# Product brief: sack palletizing robot

## Who needs it and why
Feed, grain and fertiliser packers still lift 50 kg sacks by hand. They need a four-axis robot arm that stacks sacks on pallets and takes them off again. It is sold complete with its gripper and floor mounting.

## Goals and targets
- Payload: one 50 kg sack, besides the gripper
- Reach: 2,200 mm from the waist axis to the tool axis
- Rate: 6 sacks a minute over a quarter turn, two shifts a day
- Waist swing: at least 280° in all, to serve pallets on both sides of the infeed
- Mass: under 800 kg without the control cabinet
- A sack must not drop if power or air fails

## The sacks and pallets
- Woven, unlined sacks, about 1,000 × 450 × 150 mm lying flat, edge to edge in the layer; the weave must not be cut
- Pallets of 1,200 × 1,000 mm stand on the floor
- First layer: sack tops 300 mm above the floor, with sack centres 450 mm apart in the direction away from the robot
- Full stack: 900 mm high, pallet included

## Interfaces and environment
- Tool flange shared with our other grippers: 125 mm across, twelve M6 on a 106 mm circle, 50 mm pilot
- Supply: three-phase 380 V, 12.9 kVA; air at 6 bar
- Dusty bagging hall, no washing down: IP50

## Business
- 200 a year
- Works cost: at most €15,000 without the cabinet
- We machine, weld, paint and assemble. Regional suppliers mould plastics and rubber, forge, extrude, cast in sand or dies, cut gears, work sheet metal and populate circuit boards.

## Design

## What the sack asks of the arm

A 50 kg sack and a gripper of about 40 kg put 90 kg, or 883 N, on the tool flange. The hard cases are full reach, the near row of the first layer, and the far row on top of the stack.

## Keeping the sack level without a fifth motor

The gripper must hang level wherever the arm stands. A driven wrist would do that, but adds a motor, reducer, amplifier and cables. With the cost aim in mind I use two parallelograms, joined by a triangle that turns at the elbow. The rear rod is anchored to the swivel and the front rod holds the wrist.

The tool axis lies 135 mm ahead of the wrist pivot, so the load's moment there is 883 N × 0.135 m = 119 N m. With the forearm 30° up, the front rod still has a 107 mm lever and carries about 1.1 kN from it. Its dead point would come at 54°, so the controller stops at 30°.

The elbow motor could sit at the shoulder and work through a push rod. That takes weight off the arm, but needs another link, more pivots and a second drive beside J2's. I put it at the elbow. Its 31.5 kg of motor and reducer cost J2 about 31.5 × 9.81 × 0.90 = 278 N m.

## Reach, and how high to stand

Upper arm and forearm are both 950 mm between pivots, and the shoulder is 220 mm ahead of the waist. With the upper arm 70° forward and the forearm level, the tool axis would be at 220 + 893 + 950 + 135 = 2,198 mm, 2 mm short. So the upper arm leans to 71°, still 2° short of its buffer; with the forearm 1° down that gives 220 + 898 + 950 + 135 = 2,203 mm.

The wrist pivot stands 464 mm above a sack pressed against the gripper, so at 764 mm for the first layer. With a 400 mm pedestal the tool axis then covers 1.55 to 2.06 m, a spread of 510 mm. At 500 mm the spread shrinks to 360 mm, under the 450 needed. Bolted straight to the floor, and with the gripper free to turn, the arm could lift a sack's underside to only about 700 mm at the far row, under the 900 mm stack. With 400 mm it gets to about 1,100 mm.

## Four drives

All four are bought servomotors with brakes, on bought cycloidal reducers. The reducers' own main bearings carry what they turn; their tilting loads must be confirmed with the supplier.

- **J1, waist.** The flange load gives 90 × 2.2² = 436 kg m². Reaching 84°/s in 0.8 s takes 800 N m, before the arm's own inertia. The drive gives 1,800 N m rated. Its reducer is hollow, so the cables rise through the axis, and the motor stands beside it on a spur stage.
- **J2, shoulder.** The rods carry the wrist's moment, so the load counts at the wrist pivot: 883 N × 1.85 m = 1,630 N m. The links bring this to an estimated 2,930 N m, against 3,010 N m rated. The brake holds 20 × 236 = 4,720 N m.
- **J3, elbow.** The load needs 883 × 0.95 = 840 N m, or an estimated 1,100 N m with the links. The reducer is rated at 1,225 N m.
- **J4, tool.** Gripper and sack have about 8 kg m². Reaching 198°/s in 0.8 s takes about 35 N m, against 165 N m rated.

## Links: where iron pays and where it doesn't

At 200 a year, sand casting suits the large hollow pieces; dies for an arm over a metre long would never pay back. Upper arm, forearm and wrist are aluminium A356. In iron with the same walls they would add roughly 100 kg, which breaks the 800 kg limit and overloads J2. The upper arm is a closed box, 154 × 164 mm at mid-length with 19 mm walls. Even J2's full peak of 7,800 N m would give only 17 MPa there.

The base is grey iron, since it sees low stress. Swivel, anchor post, triangle and rods are ductile iron. The swivel takes the shoulder's stop blows, which a brittle iron might not survive. Castings get draft and about 3 mm on machined faces; the large ones are cored hollow.

The pedestal is welded from sawn square tube and laser-cut plate, and its top is faced after welding. Pins, stubs and flanges are turned; the two boxes on the base, the covers and the brackets are laser-cut sheet, folded where needed. None of these needs a die or a mould.

## Stops that spare the castings

The waist post meets a block on the swivel. J1's peak of 4,900 N m gives 20 kN there. The 25 × 28 mm post yields at about 25 kN and bends fully at about 37 kN, so in a full-speed crash the post is lost and the casting is kept. Shoulder and elbow have polyurethane buffers at both ends of travel.

## Gripping woven cloth

Suction leaks through the weave. Side jaws need a gap between sacks that lie edge to edge. I use needles that swing in from above: sixteen bent hooks on four shafts, 944 mm over all, inside the sack's length. Each has a 0.5 mm nose radius, to part the weave and not cut it.

A 32 mm cylinder turns each shaft. At 6 bar it gives 482 N on a 62 mm lever with the claws shut, or about 75 N at each needle. The lowest point of each hook lies 11 mm outside its shaft, so the sack's weight turns the claws shut. The valve's closed centre also traps the air.

The frame is slotted aluminium profile, sawn and drilled. Bearing blocks, cylinders and valve are catalogue parts.

## Cables and air

The harness has 0.6 m to twist in between its clamps below and above the waist. At 360° of twist a metre that allows 216°, against 160° each way. A conduit climbs the upper arm, arches over the elbow and enters a box on the forearm. Four lines run on inside the forearm to the wrist. Split glands let the harness go in with its plugs on. The gripper's cable and hose are coiled, so J4 can make a full turn either way.

## Assembly and service

The pedestal is welded and machined first. Swivel, J1 reducer and base are joined from below and set on it. J2's drive and the upper arm follow, then the forearm with its drive, the triangle, the wrist and the rods. The gripper is built on a bench and hangs from four screws. Pins through reamed holes set each axis to zero. Rod bearings are greased for life; the gear rooms have plugs. Two latching valves vent the cylinders before anyone works at the claws.

## Check against the brief

- **50 kg payload:** not shown yet. J2 is at 97% of rated torque, and the links' share of that is an estimate. They must be weighed and the motor's heating measured over full cycles before release; if either comes out too high, J2 needs a larger motor. The reducers' tilting loads are still to be confirmed. With a full sack J2 is held to 60°/s.
- **2,200 mm reach:** met, 2,203 mm.
- **First layer, 450 mm spread:** met, 510 mm.
- **900 mm stack:** met; about 200 mm of clearance at the far row.
- **280° waist swing:** met, 320°.
- **Six sacks a minute:** to be tested. Turns, four 1 s lifts and two claw strokes come to about 8 s of the 10 s.
- **Two shifts, IP50 and uncut weave:** to be tested.
- **Under 800 kg:** met on the estimate of 713 kg; to be weighed.
- **No dropped sack:** provided for by hook shape, valve and brakes; to be tested.
- **Tool flange:** met, at 125 mm across with twelve M6 on a 106 mm circle and a 50 mm pilot.
- **Supply:** the motors total 10.95 kW; the 12.9 kVA is to be tested with the cabinet. The claws are sized for 6 bar.
- **€15,000:** not costed; suppliers' prices and our own hours must be added up before release. The passive levelling, sand castings, stock profile and catalogue drives serve it.

Weak spots remain. The gripper turns freely only while the forearm is no more than 12° up. In a shoulder crash at 60°/s with a full sack, a lug 66 mm thick at its root would see an estimated 152 MPa, close to the alloy's yield of about 165 MPa. If the lug broke, the loaded arm could run on past its stop and hit someone, so this crash must stay under 165 / 1.5 = 110 MPa. Both lugs are therefore 92 mm thick there. Bending stress falls with the square of the thickness, which gives 152 × (66 / 92)² = 78 MPa. The core hole's plug sits more than 40 mm behind the front lug, clear of its root. The stress is still only an estimate, so that stop needs an early test, and must pass it before release.

design.py (build123d, millimetres) builds the pieces and their assembly, and ends with product, the parts list, where each made piece names the folder of its shop programs. Its other words: bodies: what moves as one, the first standing still; joins: how the copies of a body hold; joints: a tree, each at 0 in the pose drawn; stops: copies that meet at the end of a range; loops: pins that close a linkage; couples: gears, screws, belts and cables; cables: drawn only; order: each copy with the way it comes from, and how far; show: about six seconds of the product at work; stands: false if it is held, hung or bolted down; mounted: what a wall, door or bench holds; carries: the load of its use; yearly: how many are made in a year; spec: the ratings, loads, sizes and flows of such a product; drives: what moves each axis; tools: tool points with their payload; unit: two parts of one bought reducer or screw. Part 1 of 5:

FILE: design.py
"""Four-axis sack palletizing robot, 50 kg and 2,200 mm, on its pedestal, with a double claw gripper.

The arm's pieces are drawn with X ahead (or along the link), Y to the side of the upper arm, and Z up.
Round pieces are drawn along Z. The gripper has X along its frame and z = 0 on top of it.
"""

import math
from dataclasses import dataclass, replace
from functools import cache

from build123d import *


# ---------------------------------------------------------------- axes and pose
DECK = 400  # mounting face above the floor, low enough for the first layer of a pallet on the floor
J2_AHEAD, J2_HIGH = 220, 564
ARM = 950  # upper arm, forearm and both rods, pivot to pivot
J4_AHEAD = 135
FRONT_CORNER = (150, 210)  # ahead of and above the elbow, and the wrist pivot
REAR_CORNER = (-270, 190)  # the same for the rear rod, from elbow and shoulder
WAIST, LEAN, DIP, TWIST = 90, 8, 9, 55  # J1 from its middle, upper arm from upright, forearm under level, J4
ROD_Y, TRIANGLE_Y = 133, 184  # middle planes of the rods and of the triangle

# ---------------------------------------------------------------- limits that the controller keeps, and the buffers beyond them
WAIST_RANGE, TWIST_RANGE = 160, 360  # each way
LEAN_RANGE, ELBOW_RANGE = (-20, 71), (65, 160)  # upper arm from upright; angle between upper arm and forearm
SLOPE_RANGE = (-60, 30)  # forearm above level, which ties J3 to J2: down to the near row of a first layer, and up to short of the front rod's dead point
TWIST_WINDOWS = {12: 90, 25: 45, 30: 5}  # up to each slope, J4 stays within so many degrees of square to the arm, so that the gripper passes under the forearm
WRIST_LOWEST = 650  # the wrist pivot above the floor, which keeps the needles off it
WAIST_STOP, LEAN_STOPS, ELBOW_STOPS = 162, (-23, 73), (63, 162)

# ---------------------------------------------------------------- shop sizes
DRAFT = 1.5
STOCK = 3  # on machined faces of castings
CORED = 8  # a cored hole is this much under its bore
PRINT = 45  # length of core prints
BLEND = 4  # where a boss meets a casting
LEAD_IN = 0.8
SEAL_LEAD = (1.9, 3.3)  # depth and length of the 30 degree lead-in that a shaft seal's lip rides up, DIN 3760
FINE = 1.5  # pitch of lock nuts, glands and grease plugs
PAST_REAMER = 4  # a blind dowel hole is drilled this much deeper
SLOT_PLAY, SLOT_FLOAT = 0.04, 1  # a dowel's slot is this much wider than the pin, and this much longer at each end
TIGHT = 0.04  # a seat that grips a bearing's outer ring is this much under size
MILL_R = 10  # corner of milled flats
PITCH = {3: 0.5, 4: 0.7, 5: 0.8, 6: 1, 8: 1.25, 10: 1.5, 12: 1.75, 16: 2, 20: 2.5}
TAP_DRILL = {3: 2.5, 4: 3.3, 5: 4.2, 6: 5, 8: 6.8, 10: 8.5, 12: 10.2, 16: 14, 20: 17.5}
CLEAR = {3: 3.4, 4: 4.5, 5: 5.5, 6: 6.6, 8: 9, 10: 11, 12: 13.5, 16: 17.5, 20: 22}
HEAD = {3: (5.5, 2.5), 4: (7, 3), 5: (8.5, 4), 6: (10, 5), 8: (13, 6), 10: (16, 8), 12: (18, 10), 16: (24, 14), 20: (30, 17)}  # ISO 4762: head, key
HEX_HEAD = {12: (18, 7.5), 16: (24, 10)}  # ISO 4017: flats, height
CIRCLIP = {47: (49.5, 1.85, 1.75, 40.4), 62: (65, 2.15, 2, 53), 80: (83.5, 2.65, 2.5, 69.5)}  # DIN 472 by bore: groove, its width, thickness, inside
CLINCH = {3: (4.2, 6.35, 1.5), 4: (5.4, 7.9, 2)}  # self-clinching nuts: hole, outside, height
UP, DOWN = (Align.CENTER, Align.CENTER, Align.MIN), (Align.CENTER, Align.CENTER, Align.MAX)
CENTRE = [(0, 0)]


def polar(r, angle):
    return r * math.cos(math.radians(angle)), r * math.sin(math.radians(angle))


def circle_of(count, d, start=0):
    return [polar(d / 2, start + 360 * k / count) for k in range(count)]


def corners(x, y):
    return [(x, y), (-x, y), (-x, -y), (x, -y)]


def mirrored(points):
    """A pattern as the face opposite has it."""
    return [(x, -y) for x, y in points]


def top(x, y, z):
    """A face that looks up. Like the five that follow, its z points out of the metal."""
    return Plane((x, y, z), (1, 0, 0), (0, 0, 1))


def under(x, y, z):
    return Plane((x, y, z), (1, 0, 0), (0, 0, -1))


def right(x, y, z):
    return Plane((x, y, z), (1, 0, 0), (0, 1, 0))


def left(x, y, z):
    return Plane((x, y, z), (1, 0, 0), (0, -1, 0))


def front(x, y, z):
    return Plane((x, y, z), (0, 1, 0), (1, 0, 0))


def back(x, y, z):
    return Plane((x, y, z), (0, -1, 0), (-1, 0, 0))


# ---------------------------------------------------------------- machined features
def sink(on, points, d, depth, above=0):
    with Locations(*[Location(on) * Pos(x, y, above) for x, y in points]):
        Cylinder(d / 2, depth + above, align=DOWN, mode=Mode.SUBTRACT)


@dataclass
class Faced:
    """A round face, cut down from `high` above it; `hole` is open in its middle."""
    on: Plane
    d: float
    hole: float = 0
    high: float = 2 * STOCK

    def cut(self):
        sink(self.on, CENTRE, self.d, 0, self.high)


@dataclass
class Flat:
    """A milled flat, step or slot, cut down from `high` above it."""
    on: Plane
    w: float
    h: float
    high: float = 2 * STOCK
    r: float = MILL_R

    def cut(self):
        with BuildSketch(self.on) as flat:
            RectangleRounded(self.w, self.h, self.r)
        extrude(flat.sketch, self.high, mode=Mode.SUBTRACT)


@dataclass
class LeadIn:
    """The chamfer at the mouth of a bore."""
    on: Plane
    d: float
    lead: float = LEAD_IN

    def cut(self):
        with Locations(self.on):
            Cone(self.d / 2 - 1, self.d / 2 + self.lead, self.lead + 1, align=DOWN, mode=Mode.SUBTRACT)


@dataclass
class Bored:
    """An H7 seat with a lead-in, opened from a hole of `rough`; its floor is the shoulder."""
    on: Plane
    d: float
    depth: float
    rough: float = 0
    lead: float = LEAD_IN
    near: float = 0  # depth of the near wall, where the far one was roughed from its own side

    def cut(self):
        sink(self.on, CENTRE, self.d, self.depth)
        if self.lead:
            LeadIn(self.on, self.d, self.lead).cut()


@dataclass
class Grooved:
    """A circlip groove in a bore; `on` is its upper flank."""
    on: Plane
    d: float
    width: float

    def cut(self):
        sink(self.on, CENTRE, self.d, self.width)


@dataclass
class Drilled:
    on: Plane
    points: list
    d: float
    depth: float
    above: float = 0  # metal that stands above the face at the hole

    def cut(self):
        sink(self.on, self.points, self.d, self.depth, self.above)


class Sunk(Drilled):
    """A counterbore or spot face, with a flat floor."""


class Reamed(Drilled):
    """An H7 hole right through."""


class Pinned(Drilled):
    """A blind H7 hole that is reamed to its floor, in a jig."""


class Doweled(Drilled):
    """A blind H7 hole."""

    def cut(self):
        super().cut()
        sink(self.on, self.points, pilot_drill(self.d), self.depth + PAST_REAMER)


class Slotted(Drilled):
    """A slot for a dowel of d. It points at the face's middle, so the pilot there, or the dowel opposite, alone centres and this one only clocks."""

    @property
    def places(self):
        return [Pos(x, y) * Rot(0, 0, math.degrees(math.atan2(y, x))) for x, y in self.points]

    def cut(self):
        with BuildSketch(self.on) as slots:
            with Locations(*self.places):
                SlotCenterToCenter(2 * SLOT_FLOAT, self.d + SLOT_PLAY)
        extrude(slots.sketch, -self.depth, mode=Mode.SUBTRACT)


def pilot_drill(d):
    return d - (0.5 if d > 13 else 0.2)


@dataclass
class Tapped:
    """A metric thread; a blind one is drilled three pitches deeper."""
    on: Plane
    points: list
    m: int
    depth: float
    through: bool = False
    fine: float = 0  # its pitch, if that isn't the coarse one

    @property
    def pitch(self):
        return self.fine or PITCH[self.m]

    @property
    def core(self):
        return self.m - self.fine if self.fine else TAP_DRILL[self.m]

    def cut(self):
        sink(self.on, self.points, self.m, self.depth)
        if not self.through:
            sink(self.on, self.points, self.core, self.depth + 3 * self.pitch)


def grease_port(on, points=CENTRE):
    """M16 x 1.5, for a DIN 908 plug or a grease gun's adapter."""
    return Tapped(on, points, 16, 15, fine=FINE)


def passage(port, depth):
    """The way from a port into its gear room."""
    return Drilled(port.on, port.points, port.core, depth)


def machine(*setups):
    for features in setups:
        for feature in features:
            feature.cut()


# ---------------------------------------------------------------- bodies that several pieces share
def spun(*points):
    """The solid of a half section (r, z) about Z; a third figure is that corner's radius."""
    with BuildPart() as solid:
        with BuildSketch(Plane.XZ) as half:
            Polygon(*[point[:2] for point in points], align=None)
            for r, z, radius in [point for point in points if len(point) == 3]:
                fillet(half.vertices().sort_by_distance((r, z, 0))[0], radius)
        revolve(axis=Axis.Z)
    return solid.part


def rings(*steps, bore=0):
    """A stepped round from (diameter, z from, z to), listed from the lowest up."""
    outside = [(d / 2, z) for d, z0, z1 in steps for z in (z0, z1)]
    return spun((bore / 2, steps[0][1]), *outside, (bore / 2, steps[-1][2]))


def drafted(sketch, up, down=0):
    """A sketch on a parting plane, drawn out to each side with draft."""
    with BuildPart() as solid:
        for amount in (up, -down):
            if amount:
                extrude(sketch, amount, taper=DRAFT)
    return solid.part


def pad(on, x0, x1, y0, y1, up, down=0, r=6):
    with BuildSketch(on) as outline:
        with Locations(((x0 + x1) / 2, (y0 + y1) / 2)):
            RectangleRounded(x1 - x0, y1 - y0, r)
    return drafted(outline.sketch, up, down)


def lug(outline, plan, r=4):
    """A lug across the pull, from its (x, z) outline and its (x, y) plan; its sides have draft away from z = 0. A third figure is that corner's radius."""
    reach = max(abs(point[1]) for point in outline) + 1
    with BuildSketch() as middle:
        Polygon(*plan, align=None)
    with BuildSketch() as end:
        offset(middle.sketch, -reach * math.tan(math.radians(DRAFT)), kind=Kind.INTERSECTION, mode=Mode.ADD)
    with BuildPart() as solid:
        loft([Pos(0, 0, -reach) * end.sketch, middle.sketch, Pos(0, 0, reach) * end.sketch], ruled=True)
        with BuildSketch(Plane.XZ) as side:
            Polygon(*[point[:2] for point in outline], align=None)
            for x, z, radius, *_ in [(*point, r) for point in outline if abs(point[1]) > 1]:
                fillet(side.vertices().sort_by_distance((x, z, 0))[0], radius)
        extrude(amount=-HUB_OUT, mode=Mode.INTERSECT)
    return solid.part


def rounded(part, r, axis=Axis.Z, end=-1):
    """With the edges of one end face rounded."""
    return part.fillet(r, part.edges().group_by(axis)[end])


def stub(on, d, up, down=0):
    """A round boss or core along the pull."""
    slope = math.tan(math.radians(DRAFT))
    waist = [(d / 2, 0)] if up and down else []
    with BuildPart() as solid:
        with Locations(on):
            add(spun((0, -down), (d / 2 - down * slope, -down), *waist, (d / 2 - up * slope, up), (0, up)))
    return solid.part


def barrel(x, d, y0, y1):
    """A round boss or core along Y that lies in the parting z = 0; its ends have draft."""
    lean = d * math.tan(math.radians(DRAFT))
    with BuildPart() as solid:
        with Locations(right(x, y0 - 1, 0)):
            Cylinder(d / 2, y1 - y0 + 2, align=UP)
        with BuildSketch(Plane.YZ.offset(x)):
            Polygon((y0, 0), (y0 + lean, -d), (y1 - lean, -d), (y1, 0), (y1 - lean, d), (y0 + lean, d), align=None)
        extrude(amount=d, both=True, mode=Mode.INTERSECT)
    return solid.part


def section(x, y0, y1, half, r, steep=1):
    """A link's outline across X: y0 to y1 wide at the parting, `half` high each way, corners of r. A steep y0 side takes more draft."""
    lean = half * math.tan(math.radians(DRAFT))
    with BuildSketch(Plane.YZ.offset(x)) as outline:
        Polygon((y0, 0), (y0 + steep * lean, -half), (y1 - lean, -half), (y1, 0), (y1 - lean, half), (y0 + steep * lean, half), align=None)
        fillet([v for v in outline.vertices() if abs(v.Y) > 1], r)
    return outline.sketch


def link(rows, ends=(0, -1), flows_from=None):
    """A cast link lofted through rows of section(), creased up to the row `flows_from`; `ends` are closed round about their joint axes."""
    turn = len(rows) - 1 if flows_from is None else flows_from
    with BuildPart() as solid:
        for stretch, ruled in ((rows[:turn + 1], True), (rows[turn:], False)):
            if len(stretch) > 1:
                loft([section(*row) for row in stretch], ruled=ruled)
        for k in ends:
            half = section(*rows[k]).face().split(Plane.XY, Keep.TOP)
            revolve(half, Axis((rows[k][0], 0, 0), (0, 1 if k else -1, 0)), 180)
    return solid.part


# ---------------------------------------------------------------- bought drives
@dataclass(frozen=True)
class Servo:
    """An AC servo motor with brake and encoder. z = 0 is its flange face; the shaft points to -z."""
    name: str
    side: float
    body: float  # lengths of housing, brake and encoder cap
    brake: float
    cap: float
    pilot: float
    circle: float  # of the four screws
    m: int
    flange: float
    shaft: float
    reach: float  # of the shaft
    seal: tuple  # outside and width of the DIN 3760 lip seal in the flange, which keeps the gear room's grease out
    torque: float  # rated, N m
    kg: float

    @property
    def holes(self):
        return circle_of(4, self.circle, 45)


@dataclass(frozen=True)
class Reducer:
    """A two-stage cycloidal reducer. z = 0 is the case's mounting face; the output looks to +z."""
    name: str
    d: float
    spigot: float
    sunk: float  # length of the spigot
    case: float
    face: float  # z of the output face
    output: float
    pilot: float
    case_screws: tuple  # count, circle, thread
    output_screws: tuple  # count, circle, thread, depth
    sun: float  # diameter of the input gear
    hollow: float
    ratio: float
    kg: float

    @property
    def case_holes(self):
        count, circle, _ = self.case_screws
        return circle_of(count, circle, 180 / count)

    @property
    def output_holes(self):
        return circle_of(*self.output_screws[:2])

    @property
    def dowel(self):
        """Diameter, length and place of the pin that clocks a link on the output, between two screws."""
        count, circle, m, _ = self.output_screws
        return *((10, 24) if m > 8 else (6, 16)), [polar(circle / 2, 180 / count)]

    @property
    def grip(self):
        return self.case - self.case_screws[2] - 1

    @property
    def zones(self):
        """From and to of the discs, then of the planet wheels."""
        length = self.face + self.sunk
        a, b = round(0.26 * length) - self.sunk, round(0.56 * length) - self.sunk
        return (a, b, -self.sunk - 12, -self.sunk - 2) if self.hollow else (a, b, b + 2, b + 2 + round(0.11 * length))

    @property
    def cranks(self):
        """Diameter of the circle of the three cranks."""
        return round((0.6 if self.hollow else 0.48) * self.output)


BIG_SERVO = Servo("AC servo motor 130 frame, 3.8 kW 400 V 15 N m, 24 V 20 N m brake, 17-bit absolute encoder, oil-tight", 130, 206, 60, 27, 110, 145, 8, 16, 22, 57, (40, 7), 15, 18)
MID_SERVO = Servo("AC servo motor 130 frame, 2.6 kW 400 V 10 N m, 24 V 15 N m brake, 17-bit absolute encoder, oil-tight", 130, 156, 60, 27, 110, 145, 8, 16, 22, 57, (40, 7), 10, 14.5)
SMALL_SERVO = Servo("AC servo motor 80 frame, 750 W 400 V 2.4 N m, 24 V 3.2 N m brake, 17-bit absolute encoder, oil-tight", 84, 100, 38, 30, 70, 90, 5, 12, 19, 35, (35, 7), 2.4, 3.6)
J1_GEAR = Reducer("hollow cycloidal reducer 347, i = 34.86, 1960 N m", 347, 296, 12, 34, 83, 260, 100, (16, 324, 12), (12, 200, 16, 26), 84, 60, 34.86, 58)
J2_GEAR = Reducer("cycloidal reducer 298, i = 236, 3720 N m", 298, 255, 25, 75, 81, 215, 100, (16, 276, 12), (12, 152, 16, 26), 30, 0, 236, 47)
J3_GEAR = Reducer("cycloidal reducer 221, i = 145, 1225 N m", 221, 180, 18, 51, 57, 160, 60, (12, 201, 10), (8, 130, 12, 20), 26, 0, 145, 17)
J4_GEAR = Reducer("cycloidal reducer 133, i = 81, 245 N m", 133, 108, 10, 46, 54, 96, 40, (12, 121, 5), (6, 70, 8, 14), 18, 0, 81, 4.7)
PILOT = 4  # length of the pilots on motors and reducer outputs
MODULE, PINION_TEETH, CENTRE_TEETH = 2.5, 19, 77  # the spur stage of J1
J1_MOTOR_Y = -MODULE * (PINION_TEETH + CENTRE_TEETH) / 2


def reducer_seat(gear, on, thread):
    """Spigot seat and screw threads for a reducer's case."""
    return [Bored(on, gear.spigot, gear.sunk + 1, gear.spigot - CORED), Tapped(on, gear.case_holes, gear.case_screws[2], thread)]


def output_dowel(gear, on):
    """Its slot in the link; `on` is the face that lies on the output."""
    d, length, points = gear.dowel
    return Slotted(on, mirrored(points), d, length / 2 + 1)


def pilot_seat(servo, on, wall):
    """A motor's pilot, bored from the reducer's side so that the two lie in line; `on` is the motor's face."""
    return Bored(Plane(on.offset(-wall).origin, on.x_dir, -on.z_dir), servo.pilot, wall + 1, servo.pilot - CORED - 4, lead=0)


def servo_face(servo, on):
    return [LeadIn(on, servo.pilot), Tapped(on, servo.holes, servo.m, 2 * servo.m)]


# ---------------------------------------------------------------- base
J1_CASE_Z = 326  # the swivel's face for the reducer
BASE_DECK = J1_CASE_Z - J1_GEAR.face
DECK_UNDER = 213
BELL = [(234, -STOCK), (231, 85, 120), (178, 208, 120), (177, 262), (174, 265), (173.4, 289)]  # r, z and blend of the outside
BELL_WALL, BELL_RIM, RIM_HIGH = 27, 166, 28  # the wall, and the rim inside its foot
COLLAR_R, BASE_BLEND = 155, 10
FOOT_HIGH, FOOT_WIDE, FOOT_OUT = 85, 136, 328
FEET = (45, 135, 225, 315)
FOOT_CIRCLE, FOOT_PAIR = 600, 15
BASE_HOLES = [polar(FOOT_CIRCLE / 2, a + s * FOOT_PAIR / 2) for a in FEET for s in (-1, 1)]
NECK_W, NECK_OUT, NECK_HIGH = 256, 226, 228
NECK_FLANGE = (276, 26)  # width and thickness of the rim at its end
BOX_W, BOX_H, BOX_DEEP, BOX_Z = 196, 156, 120, 148  # the connection box
SHEET, TAB = 2, 18
BOX_HOLES = [(s * (BOX_W / 2 + TAB / 2 + 1), z) for s in (-1, 1) for z in (-60, 0, 60)]
NECK_WAY = (BOX_W - 20, 92)  # the cables' opening
ENTRY_HOLES = corners(70, NECK_WAY[1] / 2 + 8)  # of the plate that shuts it
POST_HOLES = [(-34, -22), (34, -22)]  # of the J1 stop's foot, from the neck's end
STOP_FOOT_PLAN, KEEPER_W, KEEPER_HIGH = (100, 75), 20, 10  # width and length of that foot; the lugs that it sits between
NECK_TOP = top(0, NECK_OUT, NECK_HIGH)
NECK_END = right(0, NECK_OUT, BOX_Z)
FOOT_POCKET = 54
EYE_TAPS = Tapped(top(0, 0, FOOT_HIGH + STOCK), [polar(FOOT_CIRCLE / 2 - 8, a) for a in FEET], 12, FOOT_HIGH + STOCK - FOOT_POCKET + 1, through=True)
J1_OUTPUT_HOLES = Drilled(under(0, 0, DECK_UNDER), J1_GEAR.output_holes, CLEAR[16], BASE_DECK - DECK_UNDER + STOCK)
BOX_TAPS = Tapped(NECK_END, BOX_HOLES, 5, 12)
POST_TAPS = Tapped(NECK_TOP, POST_HOLES, 16, NECK_HIGH - BOX_Z - NECK_WAY[1] / 2, through=True)
ENTRY_TAPS = Tapped(NECK_END, ENTRY_HOLES, 5, 12)
BASE_EARTH = Tapped(NECK_END, [(-30, 68)], 5, 12)  # on the bare face
TUBE_OD, TUBE_ID, TUBE_COLLAR = 60, 52, 65
ZERO_PIN = 8  # a pin through a pair of reamed holes sets an axis to its zero
J1_ZERO_R, J1_ZERO_AT = 200, 115
J1_ZERO_BASE = Doweled(top(0, 0, NECK_HIGH), [polar(J1_ZERO_R, J1_ZERO_AT)], ZERO_PIN, 12)
J1_DRAIN = [polar(70, 30)]  # the plug in the reducer's output, which is reached through the deck
TABLE_DOWELS = Doweled(under(0, 0, 0), circle_of(2, 424), 12, 15)
BASE_DOWELS = [kind(TABLE_DOWELS.on, [at], TABLE_DOWELS.d, TABLE_DOWELS.depth) for kind, at in zip((Doweled, Slotted), TABLE_DOWELS.points)]  # a hole places the base, and a slot clocks it
FLOOR_D, FLOOR_SUNK = 368, 8  # the cover that shuts the bell from below
FLOOR_TAPS = Tapped(under(0, 0, FLOOR_SUNK), circle_of(6, FLOOR_D - 16), 5, 10)
BASE_UNDER = [Flat(under(0, 0, 0), 580, 580, r=25), Faced(J1_OUTPUT_HOLES.on, 236, 44), J1_OUTPUT_HOLES, Drilled(under(0, 0, 0), BASE_HOLES, CLEAR[20], FOOT_HIGH + STOCK),
              Faced(FLOOR_TAPS.on, FLOOR_D + 4, 2 * BELL_RIM - 6, FLOOR_SUNK), FLOOR_TAPS, *BASE_DOWELS, Drilled(J1_OUTPUT_HOLES.on, J1_DRAIN, 25, J1_OUTPUT_HOLES.depth)]
BASE_TOP = [Faced(top(0, 0, BASE_DECK), 280, 40), Bored(top(0, 0, BASE_DECK), J1_GEAR.pilot, PILOT + 1, TUBE_ID),
            Sunk(top(0, 0, FOOT_HIGH), BASE_HOLES, 42, 0, 2 * STOCK), Flat(top(0, NECK_OUT - 12, NECK_HIGH), STOP_FOOT_PLAN[0] + 0.4, 70, KEEPER_HIGH + 1), POST_TAPS,
            output_dowel(J1_GEAR, top(0, 0, BASE_DECK)), Sunk(J1_ZERO_BASE.on, J1_ZERO_BASE.points, 16, 0, STOCK), J1_ZERO_BASE]
BASE_SIDE = [Flat(NECK_END, NECK_FLANGE[0] + 6, 200, 9), BOX_TAPS, ENTRY_TAPS, BASE_EARTH]


@cache
def base_body():
    parting = top(0, 0, -STOCK)
    with BuildPart() as body:
        add(spun((0, -STOCK), *BELL, (0, BELL[-1][1])))
        for a in FEET:
            add(rounded(pad(parting.rotated((0, 0, a)), 180, FOOT_OUT, -FOOT_WIDE / 2, FOOT_WIDE / 2, FOOT_HIGH + 2 * STOCK, r=26), 5))
            fillet(body.edges(Select.NEW).filter_by(lambda e: e.center().Z > 0), BASE_BLEND)
        add(rounded(pad(parting, -NECK_W / 2 - 4, NECK_W / 2 + 4, 60, NECK_OUT + 8.5, NECK_HIGH + 1.5 * STOCK, r=10), 3))
        add(rounded(pad(parting, -NECK_FLANGE[0] / 2, NECK_FLANGE[0] / 2, NECK_OUT - NECK_FLANGE[1], NECK_OUT + 7, NECK_HIGH + STOCK - 1, r=10), 3))
        keeper = STOP_FOOT_PLAN[0] / 2 + KEEPER_W
        add(pad(top(0, 0, NECK_HIGH), -keeper, keeper, 160, NECK_OUT + 2, KEEPER_HIGH, r=3))
        add(spun((0, BASE_DECK + STOCK), (COLLAR_R - 2, BASE_DECK + STOCK, 4), (COLLAR_R, BELL[-1][1]), (0, BELL[-1][1])), mode=Mode.SUBTRACT)
    return body.part


@cache
def base_core():
    """The bell's hollow and the cable way through the neck, with their prints."""
    parting = top(0, 0, -STOCK)
    with BuildPart() as core:
        add(spun((0, -STOCK), (BELL_RIM, -STOCK), (BELL_RIM, RIM_HIGH), (BELL[0][0] - BELL_WALL, RIM_HIGH, 10),
                 (BELL[1][0] - BELL_WALL, BELL[1][1], 90), (BELL[2][0] - BELL_WALL - 1, DECK_UNDER - STOCK, 16), (0, DECK_UNDER - STOCK)))
        add(stub(parting, 2 * BELL_RIM, 0, PRINT))
        for a in FEET:  # a pocket in each foot
            add(pad(parting.rotated((0, 0, a)), BELL[0][0] + 2, FOOT_OUT - 18, -20, 20, FOOT_POCKET + STOCK))
            add(pad(parting.rotated((0, 0, a)), BELL_RIM - 30, FOOT_OUT - 10, -30, 30, 0, PRINT))
        add(stub(top(0, 0, DECK_UNDER - 10), TUBE_OD - 1, BASE_DECK - DECK_UNDER + PRINT))
        with BuildSketch(NECK_END):
            RectangleRounded(*NECK_WAY, 20)
        extrude(amount=20)
        extrude(core.faces().sort_by(Axis.Y)[-1], -130)
        add(pad(parting, -BOX_W / 2, BOX_W / 2, NECK_OUT + 9, NECK_OUT + 20 + PRINT, NECK_HIGH - 10))
    return core.part


def make_base():
    with BuildPart() as base:
        add(base_body())
        add(base_core(), mode=Mode.SUBTRACT)
        machine(BASE_UNDER, BASE_TOP, BASE_SIDE, [EYE_TAPS])
    return base.part


# ---------------------------------------------------------------- swivel
PLATE_R, PLATE_UNDER, PLATE_TOP = 220, 298, 354
DOME_R, DOME_TOP = 140, 412
J1_MOTOR_Z = 440
DRUM_R, DRUM_LEFT, DRUM_RIGHT, DRUM_BACK = 153, -59, 37, 88
EAR_OUT, EAR_UNDER, EAR_TOP = 246, 325, 360  # carries the anchor post
ANCHOR_X = J2_AHEAD + REAR_CORNER[0]
ANCHOR_HOLES = [(x, y) for x in (-56, 56) for y in (172, 226)]
STOP_OUT, STOP_Z = 230, 322  # face and height of the J1 stop block
STOP_HOLES, STOP_DOWEL = [(-24, 0), (24, 0)], (16, 30)  # a dowel takes the shear at the J1 and J3 stops
ANCHOR_DOWEL, ANCHOR_DOWELS = (10, 24), [(-56, 199), (56, 199)]
BUFFER_W, BUFFER_L, BUFFER_H = 45, 66, 40  # the shoulder's two buffers; each stops the loaded arm from full speed
BUFFER_SEAT = (-40, 160, 162.5)  # their middle on the upper arm's lugs, to front and rear
RIB_LONG, RIB_UNDER, RIB_WALL = 195, 340, 25  # the rib that they meet
RIB_HOLLOW, RIB_CORE = 85, (156, 385, 40)  # depth of its hollow; x, z and diameter of the hole that runs on from there
CENTRE_BEARING_Z = 396
PINION_ROOM = [(16, 336), (18, 346), (32, 360), (32, 385)]  # r, z; it narrows over the reducer's seat, which stays whole for the O-ring
J1_MOTOR_FACE = top(0, J1_MOTOR_Y, J1_MOTOR_Z)
J2_MOTOR_FACE, J2_CASE_FACE = left(J2_AHEAD, DRUM_LEFT, J2_HIGH), right(J2_AHEAD, DRUM_RIGHT, J2_HIGH)
J1_CASE_FACE = under(0, 0, J1_CASE_Z)
ANCHOR_TAPS = Tapped(top(ANCHOR_X, 0, EAR_TOP), ANCHOR_HOLES, 12, 21)
ANCHOR_PINS = Doweled(ANCHOR_TAPS.on, ANCHOR_DOWELS, ANCHOR_DOWEL[0], ANCHOR_DOWEL[1] / 2)
STOP_TAPS = Tapped(front(STOP_OUT, 0, STOP_Z), STOP_HOLES, 12, 26)
STOP_PIN = Doweled(STOP_TAPS.on, CENTRE, STOP_DOWEL[0], STOP_DOWEL[1] / 2)
J2_GREASE, J2_OUTLET = grease_port(front(J2_AHEAD + 128, -6, J2_HIGH - 68)), grease_port(top(J2_AHEAD, -24, J2_HIGH + DRUM_R - 3))
J1_GREASE = replace(grease_port(top(-60, 88, DOME_TOP - 2)), through=True)
WAIST_PAD = top(-80, 0, J1_MOTOR_Z)  # for the bracket that clamps the harness
BRACKET_HOLES = [(0, -15), (0, 15)]
WAIST_TAPS = Tapped(WAIST_PAD, BRACKET_HOLES, 6, 12)
J2_ZERO_R = 166
J1_ZERO = Reamed(under(0, 0, PLATE_UNDER), mirrored([polar(J1_ZERO_R, J1_ZERO_AT + WAIST)]), ZERO_PIN, PLATE_TOP - PLATE_UNDER + STOCK)
J2_ZERO = Reamed(right(J2_AHEAD, 30, J2_HIGH + J2_ZERO_R), CENTRE, ZERO_PIN, 36)
SWIVEL_FIXING = Drilled(top(0, 0, PLATE_TOP + 2), [polar(200, a) for a in (74, 180, 300)], 8, PLATE_TOP - PLATE_UNDER + 8)  # for the fixture
SWIVEL_UNDER = [Faced(under(0, 0, PLATE_UNDER), 2 * PLATE_R + 50, 330, 12), Faced(J1_CASE_FACE, J1_GEAR.d + 7, 280, J1_CASE_Z - PLATE_UNDER), *reducer_seat(J1_GEAR, J1_CASE_FACE, 24),
                Faced(under(0, 0, CENTRE_BEARING_Z), 112, 50), Bored(under(0, 0, CENTRE_BEARING_Z), 95 - TIGHT / 2, 10, 66), Faced(under(0, 0, CENTRE_BEARING_Z + 12), 86, 50, 2), J1_ZERO]  # bearing 6815, with its inner ring free
SWIVEL_TOP = [Flat(J1_MOTOR_FACE, 136, 140, 9), Faced(top(0, 0, J1_MOTOR_Z), 94, 50, 9), Bored(J1_MOTOR_FACE, BIG_SERVO.pilot, PILOT + 2, BIG_SERVO.pilot - CORED, lead=0),
              *servo_face(BIG_SERVO, J1_MOTOR_FACE), Bored(top(0, 0, J1_MOTOR_Z), 80, 8, 64),  # lip seal 60 x 80
              Flat(top(ANCHOR_X, 204, EAR_TOP), 176, 108, 10), ANCHOR_TAPS, ANCHOR_PINS, Sunk(J1_GREASE.on, CENTRE, 26, 0, 8), J1_GREASE,
              Flat(WAIST_PAD, 80, 92, 9), WAIST_TAPS, Sunk(J2_OUTLET.on, CENTRE, 26, 0, 4), passage(J2_OUTLET, 40), J2_OUTLET]
SWIVEL_RIGHT = [Faced(J2_CASE_FACE, 2 * DRUM_R, 240), *reducer_seat(J2_GEAR, J2_CASE_FACE, 22), pilot_seat(BIG_SERVO, J2_MOTOR_FACE, 28), J2_ZERO]
SWIVEL_LEFT = [Faced(J2_MOTOR_FACE, 190, 96), *servo_face(BIG_SERVO, J2_MOTOR_FACE)]
SWIVEL_FRONT = [Flat(STOP_TAPS.on, 128, 72, 8), STOP_TAPS, STOP_PIN, Sunk(J2_GREASE.on, CENTRE, 28, 0, 18), passage(J2_GREASE, 44), J2_GREASE]


def buffer_seat(side):
    """The drafted face of a lug on the upper arm; side is -1 at the front and 1 at the rear."""
    x, y, z = BUFFER_SEAT
    out, up = polar(1, DRAFT)
    return Plane((x, y, side * z), (up, 0, side * out), (-out, 0, side * up))


def rib_face(side, lean):
    """Inner and outer corner (x, z) of the face that a shoulder buffer lands on, taken back to the parting."""
    face = Pos(J2_AHEAD, 0, J2_HIGH) * Rot(0, lean - 90, 0) * Location(buffer_seat(side))
    high = BUFFER_H - BUFFER_SEAT[1] * math.tan(math.radians(DRAFT))
    return [(p.X, p.Z) for p in ((face * Pos(u, 0, high)).position for u in (-BUFFER_W / 2, BUFFER_W / 2 + 6))]


def rib_outline():
    rear, ahead = rib_face(1, LEAN_STOPS[0]), rib_face(-1, LEAN_STOPS[1])
    with BuildSketch(left(0, 0, 0)) as rib:
        Polygon((rear[1][0], RIB_UNDER), (ahead[1][0], RIB_UNDER), *ahead[::-1], *rear, align=None)
        fillet(rib.vertices(), 8)
    return rib.sketch


@cache
def swivel_body():
    parting = left(0, 0, 0)  # x is X and y is Z here; "up" is the motors' side
    with BuildPart() as body:
        low = PLATE_UNDER - STOCK
        add(spun((0, low - 9), (PLATE_R + 8, low - 9), (PLATE_R + 8, low + 14, 6), (PLATE_R, low + 22, 6), (PLATE_R, PLATE_TOP, 7),
                 (DOME_R, PLATE_TOP + 7, 10), (DOME_R, DOME_TOP - 1, 14), (0, DOME_TOP + 10)))
        add(pad(parting, -250, 250, low - 2.6, 500, 240, 240), mode=Mode.INTERSECT)
        add(rounded(pad(parting, -66, 66, PLATE_TOP - 20, J1_MOTOR_Z + 6.5, 66 - J1_MOTOR_Y, 62, r=8), 7, Axis.Y))  # boss for J1's motor and the cable tube
        with BuildSketch(parting) as wall:
            with Locations((J2_AHEAD, J2_HIGH)):
                Circle(DRUM_R)
            Polygon((DRUM_BACK, PLATE_TOP - 24), (PLATE_R - 18, PLATE_TOP - 24), (J2_AHEAD + 90, J2_HIGH - 100), (DRUM_BACK, J2_HIGH), align=None)
            fillet(wall.vertices().filter_by(lambda v: v.Y > PLATE_TOP and v.X > J2_AHEAD), 40)
        with BuildPart(mode=Mode.PRIVATE) as drum:
            add(drafted(split(wall.sketch, Plane.YZ.offset(DRUM_BACK), mode=Mode.PRIVATE), -DRUM_LEFT - 3))
            fillet(drum.edges().group_by(Axis.Y)[0], 8)
        add([drum.part, drafted(wall.sketch, 0, DRUM_RIGHT + STOCK)])
        with BuildSketch(left(180, DRUM_LEFT, 386)) as pocket:  # keeps the neck's metal thin
            RectangleRounded(74, 36, 14)
            with Locations((-56, 58)):
                Circle(20)
        extrude(pocket.sketch, DRUM_LEFT + 2, taper=3, mode=Mode.SUBTRACT)
        add(stub(left(J2_AHEAD, 0, J2_HIGH), 186, STOCK - DRUM_LEFT))
        fillet(body.edges(Select.NEW), BLEND)
        add(pad(parting, ANCHOR_X - 84, ANCHOR_X + 84, EAR_UNDER - 6, EAR_TOP + 9, 0, EAR_OUT, r=10))
        add(rounded(drafted(rib_outline(), 0, RIB_LONG), 2, Axis.Y))  # stops the shoulder both ways
        add(pad(parting, WAIST_PAD.origin.X - 30, 0, DOME_TOP - 6, J1_MOTOR_Z + STOCK + 1, 36, 36))
        add(pad(left(J2_AHEAD, 0, J2_HIGH).rotated((0, 52, 0)), DRUM_R - 12, DRUM_R + 3, -9, 9, 24, 10, r=2))  # pad on the drum's front
        add(pad(parting, 190, STOP_OUT + 4.5, PLATE_UNDER + 1, PLATE_TOP - 6, 44, 44))
        add(pad(parting, J2_AHEAD - 24, J2_AHEAD + 24, J2_HIGH + DRUM_R - 20, J2_HIGH + J2_ZERO_R + 13, 6, 30))  # lug for the zero pin
    return body.part


@cache
def swivel_cores():
    """The room of the J1 gears, the room of the J2 reducer and the hollow of the rib, with their prints."""
    low, seat = PLATE_UNDER - PRINT, J1_CASE_Z + J1_GEAR.sunk
    with BuildPart() as gears:
        r = (J1_GEAR.d - 2) / 2
        add(spun((0, low - 6), (r, low), (r, J1_CASE_Z - STOCK), ((J1_GEAR.spigot - CORED) / 2, J1_CASE_Z - STOCK), ((J1_GEAR.spigot - CORED) / 2, seat + 2), (122, seat + 4),
                 (122, CENTRE_BEARING_Z - 8), (114, CENTRE_BEARING_Z + 1), (54, CENTRE_BEARING_Z + 1), (52, CENTRE_BEARING_Z - STOCK), (33, CENTRE_BEARING_Z - STOCK), (33, J1_MOTOR_Z + 20), (0, J1_MOTOR_Z + 20)))
        with Locations((0, J1_MOTOR_Y, 0)):
            r = (BIG_SERVO.pilot - CORED) / 2
            add(spun((0, PINION_ROOM[0][1]), *PINION_ROOM, (r, 404), (r, J1_MOTOR_Z + 20), (0, J1_MOTOR_Z + 20)))
        add(pad(left(0, 0, 0), -60, 60, J1_MOTOR_Z + 1, J1_MOTOR_Z + PRINT, 58 - J1_MOTOR_Y, 42) - swivel_body())
    with BuildPart() as drum:
        on = left(J2_AHEAD, 0, J2_HIGH)
        add(stub(on, 226, -DRUM_LEFT - 26, 20))
        add(stub(on, BIG_SERVO.pilot - CORED + 1, PRINT - DRUM_LEFT))
        add(stub(right(J2_AHEAD, DRUM_RIGHT - J2_GEAR.sunk + 2, J2_HIGH), J2_GEAR.spigot - CORED, J2_GEAR.sunk + PRINT))
    with BuildPart() as rib:
        x, z, d = RIB_CORE
        with BuildSketch(left(0, RIB_LONG, 0)) as hollow:
            add(left(0, 0, 0).to_local_coords(rib_outline()))
            offset(amount=-RIB_WALL, kind=Kind.INTERSECTION)
            fillet(hollow.vertices(), 6)
        add(drafted(hollow.sketch, RIB_HOLLOW, PRINT))
        add(stub(left(x, 0, z), d, PRINT - DRUM_LEFT, RIB_LONG - RIB_HOLLOW + 10))
    return gears.part, drum.part, rib.part


def make_swivel():
    with BuildPart() as swivel:
        add(swivel_body())
        add(swivel_cores(), mode=Mode.SUBTRACT)
        machine([SWIVEL_FIXING], SWIVEL_UNDER, SWIVEL_TOP, SWIVEL_RIGHT, SWIVEL_LEFT, SWIVEL_FRONT)
    return swivel.part


# ---------------------------------------------------------------- rod pivots, anchor post, rods and triangle
EYE_D, EYE_W = 64, 42
PIN_D, ROD_BEARING, ROD_BEARING_W = 25, 47, 12  # bearing 6005-2RS
CLIP_GROOVE, CLIP_W = CIRCLIP[ROD_BEARING][:2]
BOSS_NEAR, BOSS_FAR, BOSS_SUNK = 24, 78, 16  # a pivot boss's faces from the rod's middle; depth of its counterbore


def boss_cuts(far):
    """A rod pin's seat, cut from the side away from the rod."""
    return [Faced(far, EYE_D + 10), Bored(far, 40, BOSS_SUNK, lead=0), Reamed(far.offset(-BOSS_SUNK), CENTRE, PIN_D, BOSS_FAR - BOSS_NEAR - BOSS_SUNK + STOCK)]


POST_FOOT = EAR_TOP - J2_HIGH - REAR_CORNER[1]  # the post has X up from its pivot and Z to the rear
POST_FLANGE, POST_FOOT_HALF = 22, 74
POST_ROWS = [(POST_FOOT + 10, 186, 242, 40, 10), (POST_FOOT + 150, 196, 242, 37, 10), (-110, 168, 212, 29, 10), (0, 166, 202, 27, 10)]
POST_PAD = right(POST_FOOT + 56, 244, 0)
POST_PAD_TAPS = Tapped(POST_PAD, BRACKET_HOLES, 6, 14)
POST_SCREWS = Drilled(front(POST_FOOT + POST_FLANGE, 0, 0), [(y, -x) for x, y in ANCHOR_HOLES], CLEAR[12], POST_FLANGE)
POST_RIGHT = [*boss_cuts(right(0, ROD_Y + BOSS_FAR, 0)), Flat(POST_PAD, 68, 76), POST_PAD_TAPS]
POST_LEFT = [Faced(left(0, ROD_Y + BOSS_NEAR, 0), EYE_D + 10)]
POST_UNDER = [Flat(back(POST_FOOT, 198, 0), 120, 168), Drilled(back(POST_FOOT, 0, 0), [(-y, x) for x, y in ANCHOR_HOLES], CLEAR[12], POST_FLANGE + 4),
              Doweled(back(POST_FOOT, 0, 0), [(-y, x) for x, y in ANCHOR_DOWELS], ANCHOR_DOWEL[0], ANCHOR_DOWEL[1] / 2 + 1)]
POST_SEATS = [Flat(face(POST_FOOT + POST_FLANGE + 11, 198, z), 22, 120, 34) for face, z in ((top, 43), (under, -43))]  # under the screw heads


@cache
def anchor_post_body():
    with BuildPart() as body:
        add(link(POST_ROWS, ends=()))
        add(barrel(0, EYE_D, ROD_Y + BOSS_NEAR - STOCK, ROD_Y + BOSS_FAR + STOCK))
        fillet(body.edges(Select.NEW), BLEND)
        add(pad(Plane.XY, POST_FOOT - 4.5, POST_FOOT + POST_FLANGE + 4, 152, 245, POST_FOOT_HALF, POST_FOOT_HALF))
        fillet(body.edges(Select.NEW), 2)
        add(pad(Plane.XY, POST_FOOT + 20, POST_FOOT + 82, 215, POST_PAD.origin.Y + STOCK, 27, 27))
    return body.part


def make_anchor_post():
    with BuildPart() as post:
        add(anchor_post_body())
        machine(POST_RIGHT, POST_LEFT, POST_UNDER, POST_SEATS)
    return post.part


ROD_THICK, ROD_END, ROD_BELLY, ROD_TAPER, ROD_WEB = 28, 40, 54, 340, 10  # the rod lies along X, with its eyes along Z
ROD_TOP = [cut for x in (0, ARM) for cut in (Faced(top(x, 0, EYE_W / 2), EYE_D + 4, 30), Bored(top(x, 0, EYE_W / 2), ROD_BEARING - TIGHT / 2, EYE_W - 5, ROD_BEARING - CORED - 2),
                                             Grooved(top(x, 0, ROD_BEARING_W + CLIP_W), CLIP_GROOVE, CLIP_W), Grooved(top(x, 0, -ROD_BEARING_W), CLIP_GROOVE, CLIP_W))]
ROD_FIXING = Drilled(top(0, 0, ROD_WEB / 2), [(110, 0), (ARM - 110, 0)], 6.6, ROD_WEB)  # for the fixture and the paint hook
ROD_UNDER = [cut for x in (0, ARM) for cut in (Faced(under(x, 0, -EYE_W / 2), EYE_D + 4, 30), Faced(under(x, 0, 5.5 - EYE_W / 2), ROD_BEARING + 1, 36, 5.5))]


def belly(x0, x1, end, middle):
    with BuildSketch() as outline:
        side = [(x0, end / 2), (ROD_TAPER, middle / 2), (ARM - ROD_TAPER, middle / 2), (x1, end / 2)]
        Polygon(*[(x, -y) for x, y in side], *side[::-1], align=None)
        fillet(outline.vertices().filter_by(lambda v: abs(v.Y) < middle / 2 - 1), end / 2 - 2)
    return outline.sketch


@cache
def rod_body():
    with BuildPart() as body:
        add(drafted(belly(0, ARM, ROD_END, ROD_BELLY), ROD_THICK / 2, ROD_THICK / 2))
        fillet([e for k in (0, -1) for e in body.edges().group_by(Axis.Z)[k]], 4)
        for face in (top, under):  # the flutes of the I section
            extrude(face(0, 0, 0).offset(ROD_THICK / 2) * belly(70, ARM - 70, ROD_END - 16, ROD_BELLY - 20), (ROD_WEB - ROD_THICK) / 2, taper=20, mode=Mode.SUBTRACT)
        for x in (0, ARM):
            add(stub(top(x, 0, 0), EYE_D + 1, EYE_W / 2 + STOCK, EYE_W / 2 + STOCK))
            fillet(body.edges(Select.NEW), BLEND)
    return body.part


@cache
def rod_cores():
    return [stub(top(x, 0, 0), ROD_BEARING - CORED, EYE_W / 2 + 25, EYE_W / 2 + 25) for x in (0, ARM)]


def make_rod():
    with BuildPart() as rod:
        add(rod_body())
        add(rod_cores(), mode=Mode.SUBTRACT)
        machine([ROD_FIXING], ROD_TOP, ROD_UNDER)
    return rod.part


HUB_D, HUB_HALF = 124, 31  # the triangle lies in XY, with -Z to the outside
TRIANGLE_THICK, TRIANGLE_BAR, TRIANGLE_CROWN = 28, 40, (-60, 212)
TRIANGLE_CUP = 80  # bearings 30208, with a circlip between their cups
CUP_LAND = CIRCLIP[TRIANGLE_CUP][2] / 2
CAP_TAPS = Tapped(under(0, 0, -HUB_HALF), circle_of(6, 102, 30), 6, 12)
TRIANGLE_OUT = [Faced(CAP_TAPS.on, HUB_D + 10, 56), LeadIn(CAP_TAPS.on, TRIANGLE_CUP - TIGHT), CAP_TAPS,
                *[cut for at in (FRONT_CORNER, REAR_CORNER) for cut in boss_cuts(under(*at, TRIANGLE_Y - ROD_Y - BOSS_FAR))]]
TRIANGLE_IN = [Faced(top(0, 0, HUB_HALF), HUB_D + 10, 56), Bored(top(0, 0, HUB_HALF), TRIANGLE_CUP - TIGHT, 2 * HUB_HALF + 1, 68),
               Grooved(top(0, 0, CIRCLIP[TRIANGLE_CUP][1] / 2), *CIRCLIP[TRIANGLE_CUP][:2]),
               *[Faced(top(*at, TRIANGLE_Y - ROD_Y - BOSS_NEAR), EYE_D + 10) for at in (FRONT_CORNER, REAR_CORNER)]]


@cache
def triangle_body():
    with BuildSketch() as middle:
        with BuildLine():
            Polyline(REAR_CORNER, (0, 0), FRONT_CORNER)
            ThreePointArc(FRONT_CORNER, TRIANGLE_CROWN, REAR_CORNER)
        make_face()
    with BuildSketch() as window:
        offset(middle.sketch, -TRIANGLE_BAR / 2, mode=Mode.ADD)
        fillet(window.vertices(), 22)
    with BuildSketch() as frame:
        offset(middle.sketch, TRIANGLE_BAR / 2, mode=Mode.ADD)
    with BuildPart() as body:
        add(drafted(frame.sketch, TRIANGLE_THICK / 2, TRIANGLE_THICK / 2))
        for face in (Plane.XY.offset(TRIANGLE_THICK / 2), Plane.XY.offset(-TRIANGLE_THICK / 2)):
            extrude(face * window.sketch, -face.origin.Z, taper=DRAFT, mode=Mode.SUBTRACT)
        fillet([e for k in (0, -1) for e in body.edges().group_by(Axis.Z)[k]], 5)
        add(stub(Plane.XY, HUB_D, HUB_HALF + STOCK, HUB_HALF + STOCK))
        fillet(body.edges(Select.NEW), BLEND)
        for at in (FRONT_CORNER, REAR_CORNER):
            add(stub(top(*at, 0), EYE_D + 1, (BOSS_FAR - BOSS_NEAR) / 2 + STOCK, (BOSS_FAR - BOSS_NEAR) / 2 + STOCK))
            fillet(body.edges(Select.NEW), BLEND)
    return body.part


@cache
def triangle_core():
    return stub(Plane.XY, 71, HUB_HALF + 30, HUB_HALF + 30)


def make_triangle():
    with BuildPart() as triangle:
        add(triangle_body())
        add(triangle_core(), mode=Mode.SUBTRACT)
        machine(TRIANGLE_OUT, TRIANGLE_IN)
    return triangle.part


# ---------------------------------------------------------------- upper arm: X from shoulder to elbow, Z to the rear
HUB_IN, HUB_FLOOR, HUB_OUT = DRUM_RIGHT + J2_GEAR.face, 150, 242
HUB_BOSS, HUB_ROOM = 222, 192  # the room takes a 3/4 inch bit on the reducer's screws
FORE_RIGHT, FORE_LEFT = 35, -54  # the forearm's faces for reducer and motor
HEAD_IN, HEAD_FLOOR = FORE_RIGHT + J3_GEAR.face, 120
UPPER_ROWS = [(0, 121, 239, 118, 14), (156, 118, 239, 116, 16, 2.5), (184, 44, 239, 112, 18, 2.5), (300, 66, 238, 90, 20), (350, 73, 238, 85, 20), (440, 83, 237, 82, 20),
              (560, 88, 236, 81, 20), (660, 89, 235, 83, 20), (720, 91, 227, 87, 20), (780, 93, 192, 96, 18), (840, 95, 156, 106, 15), (890, 95, 149, 111, 13), (ARM, 95, 149, 112, 12)]  # x, y0, y1, half depth, corner
UPPER_ROOM = [(40, 154, 220, 72, 12), (100, 154, 220, 84, 12), (170, 140, 220, 94, 12), (215, 72, 220, 86, 12), (310, 88, 219, 68, 12), (440, 102, 218, 63, 12), (700, 109, 213, 65, 12), (825, 112, 143, 68, 10),
              (ARM - 60, HEAD_FLOOR + 4, 139, 42, 5)]  # the hollow
CLIP_X = (330, 590)  # conduit clips on the outer face; the upper one leaves the conduit a free bow below the elbow
CLIP_FACE = 241
PLUG_AT = (120, 168)  # well behind the front shoulder lug's root
UPPER_RIBS = [(318, 69, 238, 88, 20), (716, 91, 227, 87, 20)]  # the arm's section under each of its two cross ribs
CROSS_RIB_W, CROSS_RIB_H = 16, 5
BUFFER_HOLES = [(0, -17), (0, 17)]
BUFFER_TAPS = [Tapped(buffer_seat(side), BUFFER_HOLES, 8, 16) for side in (-1, 1)]
SHOULDER_LUG, FOLDING_LUG = [[(x0, y0), (x1, y0), (x1, y1), (x0, y1)] for x0, x1, y0, y1 in ((-90, 70, 122, 199), (700, ARM, 97, 147))]  # plans of the stops' lugs
LUG_TIP, LUG_BACK, LUG_TOE = 66, 108, 42  # a shoulder lug's thickness at its tip; how far its root reaches behind the seat and before it

LUG_KNEE, LUG_SWEEP = 40, 40  # where its toe meets the seat, from the buffer's middle, and the radius there
UNFOLDING_LUG = [(ARM + r, y) for r, y in ((30, 97), (104, 97), (116, 88), (130, 63), (230, 63), (230, 114), (178, 114), (140, 147), (30, 147))]  # it leans over the reducer
ELBOW_STOP_X, ELBOW_STOP_Z = 185, -10  # the elbow's stop post on the forearm
ELBOW_POST, ELBOW_BUFFER = 40, (50, 40)  # its width between the buffers; their diameter and height
J3_ZERO_R = 132
J2_ZERO_ARM = Pinned(left(J2_ZERO_R, 44, 0), CENTRE, ZERO_PIN, 14)
J3_ZERO_ARM = Pinned(left(ARM, 97, J3_ZERO_R), CENTRE, ZERO_PIN, 12)
COVER_TAPS = Tapped(right(0, HUB_OUT, 0), circle_of(6, HUB_ROOM + 15, 30), 5, 12)
STUB_TAPS = Tapped(right(ARM, HEAD_FLOOR, 0), circle_of(6, 84, 30), 8, 18)
CLIP_TAPS = Tapped(right(0, CLIP_FACE, 0), [(x, 28) for x in CLIP_X], 6, 12)
J2_OUTPUT_HOLES = Drilled(right(0, HUB_FLOOR, 0), J2_GEAR.output_holes, CLEAR[16], HUB_FLOOR - HUB_IN + STOCK)
J3_OUTPUT_HOLES = Drilled(STUB_TAPS.on, J3_GEAR.output_holes, CLEAR[12], HEAD_FLOOR - HEAD_IN + STOCK)
UPPER_RIGHT = [Faced(COVER_TAPS.on, HUB_BOSS + 12, HUB_ROOM - 14), Faced(J2_OUTPUT_HOLES.on, HUB_ROOM - 2, 86), J2_OUTPUT_HOLES, COVER_TAPS,
               Faced(STUB_TAPS.on, 160, 46), J3_OUTPUT_HOLES, STUB_TAPS, *[Flat(right(x, CLIP_FACE, 0), 44, 100) for x in CLIP_X], CLIP_TAPS]
UPPER_LEFT = [Faced(left(0, HUB_IN, 0), 222, 86), Bored(left(0, HUB_IN, 0), J2_GEAR.pilot, HUB_FLOOR - HUB_IN + 1, J2_GEAR.pilot - CORED - 2),
              Faced(left(ARM, HEAD_IN, 0), 190, 46), Bored(left(ARM, HEAD_IN, 0), J3_GEAR.pilot, HEAD_FLOOR - HEAD_IN + 1, J3_GEAR.pilot - CORED - 2),
              output_dowel(J2_GEAR, left(0, HUB_IN, 0)), output_dowel(J3_GEAR, left(ARM, HEAD_IN, 0)),
              *[cut for hole in (J2_ZERO_ARM, J3_ZERO_ARM) for cut in (Faced(hole.on, 20), hole)]]
CORE_VENT = Drilled(under(*PLUG_AT, -120), CENTRE, 25, 48)
UPPER_FRONT = [*BUFFER_TAPS, CORE_VENT]


def shoulder_lug(side):
    """Its outline: a toe that sweeps from the hub into the buffer's seat, and a back that widens to the root."""
    seat = buffer_seat(side)
    root, knee, tip = [seat.from_local_coords((u, 0, 0)) for u in (-BUFFER_SEAT[2] / 2, -LUG_KNEE, BUFFER_W / 2 + 3)]
    return [(root.X - LUG_TOE, root.Z), (knee.X, knee.Z, LUG_SWEEP), (tip.X, tip.Z), (tip.X + LUG_TIP, tip.Z), (root.X + LUG_BACK, root.Z)]


def elbow_landing(included, side):
    """Inner and outer end (x, z) of the face that an elbow buffer lands on; side is -1 in folding and 1 in unfolding."""
    forearm = Pos(ARM, 0, 0) * Rot(0, 180 - included, 0)
    reach = ELBOW_BUFFER[0] / 2 + 2
    return [(p.X, p.Z) for p in ((forearm * Pos(ELBOW_STOP_X + u, 0, ELBOW_STOP_Z + side * (ELBOW_POST / 2 + ELBOW_BUFFER[1]))).position for u in (-reach, reach))]


def cross_rib(x, y0, y1, half, r):
    """It runs over the front, inner and rear faces, and dies away before the outer one, where the conduit lies."""
    foot, crest = CROSS_RIB_W / 2 + 3 * CROSS_RIB_H, CROSS_RIB_W / 2
    return link([(x + u, y0 - s * CROSS_RIB_H, y1 - CROSS_RIB_H - 4, half + s * CROSS_RIB_H, r - 4) for u, s in ((-foot, -1), (-crest, 1), (crest, 1), (foot, -1))], ends=())


@cache
def upper_arm_body():
    with BuildPart() as body:
        add(link(UPPER_ROWS, flows_from=3))
        for row in UPPER_RIBS:
            add(cross_rib(*row))
        add(barrel(0, J2_GEAR.output - 1, HUB_IN - 4.5, HUB_FLOOR))
        add(barrel(ARM, 180, HEAD_IN - 4.5, 120))
        for x in CLIP_X:
            add(pad(Plane.XY, x - 16, x + 16, 225, CLIP_FACE + STOCK, 42, 42))
        for side in (-1, 1):
            add(lug(shoulder_lug(side), SHOULDER_LUG))
        add(barrel(0, HUB_BOSS, HUB_FLOOR, HUB_OUT + 4.5))
        add(stub(top(*PLUG_AT, -60), 47, 0, -60 - CORE_VENT.on.origin.Z))
        x, *_, half, _, _ = UPPER_ROWS[2]
        add(pad(Plane.XY, x - 10, x + 20, 68, 104, half + 2, half + 2))  # low pads for the vise
        inner, outer = elbow_landing(ELBOW_STOPS[1], 1)
        root = inner[0] - inner[1] * (outer[0] - inner[0]) / (outer[1] - inner[1])  # where the landing meets the parting
        add(lug([(ARM + 80, -66), (ARM + 120, -22), (root - 22, -7), (root, 0), outer, (outer[0] + 0.5, 0), (outer[0] - 5, 30), (ARM + 40, 100)], UNFOLDING_LUG))  # a buttress, which runs out into the head's rim
        inner, outer = elbow_landing(ELBOW_STOPS[0], -1)
        add(lug([(2 * inner[0] - outer[0], 2 * inner[1] - outer[1]), outer, (outer[0] - 22, outer[1]), (outer[0] - 62, -76)], FOLDING_LUG))
        add(pad(Plane.XY, J2_ZERO_R - 12, J2_ZERO_R + 36, J2_ZERO_ARM.on.origin.Y - STOCK, 120, 13, 13))
        add(pad(Plane.XY, ARM - 16, ARM + 16, J3_ZERO_ARM.on.origin.Y - 2 * STOCK, 120, J3_ZERO_R + 13))
    return body.part


@cache
def upper_arm_core():
    with BuildPart() as core:
        add(link(UPPER_ROOM, ends=()))
        add(barrel(0, HUB_ROOM, HUB_FLOOR + 1.5, HUB_OUT + PRINT))
        add(barrel(0, J2_GEAR.pilot - CORED, HUB_IN - PRINT, HUB_OUT))
        add(barrel(ARM, 164, HEAD_FLOOR + 1.5, 150 + PRINT))
        add(barrel(ARM, J3_GEAR.pilot - CORED, HEAD_IN - PRINT, 150))
    return core.part


def make_upper_arm():
    with BuildPart() as arm:
        add(upper_arm_body())
        add(upper_arm_core(), mode=Mode.SUBTRACT)
        machine(UPPER_RIGHT, UPPER_LEFT, UPPER_FRONT)
    return arm.part


# ---------------------------------------------------------------- forearm: X from elbow to wrist
TIP_HALF, TIP_CUP, TIP_LAND = 40, 62, 13.75  # bearings 30206; each cup lies on a circlip
TIP_GROOVE, TIP_GROOVE_W, TIP_CLIP = CIRCLIP[TIP_CUP][:3]
FORE_ROWS = [(0, -51, 32, 118, 14), (110, -51, 32, 111, 15), (220, -50, 36, 92, 17), (340, -49, 42, 76, 18), (480, -47, 43, 65, 18), (640, -44, 42, 56, 17), (800, -40, 40, 49, 14), (ARM, -37, 37, 46, 8)]
FORE_WALL, FORE_PADS = 12, [(0, 121), (480, 69), (860, 51)]  # the pads are gripped in the vises
FORE_ROOM = [(x, y0 + FORE_WALL, y1 - FORE_WALL, half - FORE_WALL, r - 6) for x, y0, y1, half, r in [(50, -51, 32, 115, 14), *FORE_ROWS[1:-1], (885, -38, 38, 47, 12)]]
WINDOWS = (left(270, FORE_LEFT, 0), left(800, -46, 0))
WINDOW_W, WINDOW_H, WINDOW_HOLES = 76, 48, corners(50, 24)  # the lock nut of a gland turns in it
J3_MOTOR_FACE, J3_CASE_FACE = left(0, FORE_LEFT, 0), right(0, FORE_RIGHT, 0)
WINDOW_TAPS = [Tapped(on, WINDOW_HOLES, 5, 8.5) for on in WINDOWS]
ELBOW_STOP = Tapped(right(ELBOW_STOP_X, FORE_RIGHT, ELBOW_STOP_Z), [(0, -41), (0, 41)], 12, 28)
ELBOW_STOP_PIN = Pinned(ELBOW_STOP.on, CENTRE, STOP_DOWEL[0], STOP_DOWEL[1] / 2)
J3_GREASE = grease_port(J3_MOTOR_FACE, [(-77, 0), (77, 0)])
J3_ZERO = Reamed(right(-J3_ZERO_R, 26, 0), CENTRE, ZERO_PIN, 26)
FORE_RIGHT_CUTS = [Faced(J3_CASE_FACE, 232, 166), *reducer_seat(J3_GEAR, J3_CASE_FACE, 22), pilot_seat(MID_SERVO, J3_MOTOR_FACE, 28), Flat(ELBOW_STOP.on, 70, 134), ELBOW_STOP, ELBOW_STOP_PIN, J3_ZERO,
                   Faced(right(ARM, TIP_HALF, 0), 90, 40), Bored(right(ARM, TIP_HALF, 0), TIP_CUP - TIGHT, 2 * TIP_HALF + 0.5, 52),
                   *[Grooved(right(ARM, y, 0), TIP_GROOVE, TIP_GROOVE_W) for y in (TIP_LAND - TIP_CLIP + TIP_GROOVE_W, TIP_CLIP - TIP_LAND)]]
FORE_LEFT_CUTS = [Faced(J3_MOTOR_FACE, 216, 96), *servo_face(MID_SERVO, J3_MOTOR_FACE), passage(J3_GREASE, 26), J3_GREASE,
                  *[Flat(on, 138, 82) for on in WINDOWS], *WINDOW_TAPS, Faced(left(ARM, -TIP_HALF, 0), 90, 40), LeadIn(left(ARM, -TIP_HALF, 0), TIP_CUP - TIGHT)]


@cache
def forearm_body():
    with BuildPart() as body:
        add(link(FORE_ROWS, flows_from=0))
        add(barrel(0, 224, 0, FORE_RIGHT + 4.5))
        add(barrel(0, 206, FORE_LEFT - 4.5, 0))
        add(barrel(ARM, 80, -TIP_HALF - STOCK, TIP_HALF + STOCK))
        add(pad(Plane.XY, ELBOW_STOP_X - 29, ELBOW_STOP_X + 29, 0, FORE_RIGHT + STOCK + 1, 59 + ELBOW_STOP_Z, 59 - ELBOW_STOP_Z))
        add(pad(Plane.XY, -J3_ZERO_R - 13, -100, 0, J3_ZERO.on.origin.Y, 13, 13))  # tab for the zero pin
        for x, half in FORE_PADS:
            add(pad(Plane.XY, x - 45, x + 45, -28, 22, half, half))
        for on in WINDOWS:
            add(pad(Plane.XY, on.origin.X - 62, on.origin.X + 62, on.origin.Y - STOCK, -20, 33, 33))
    return body.part
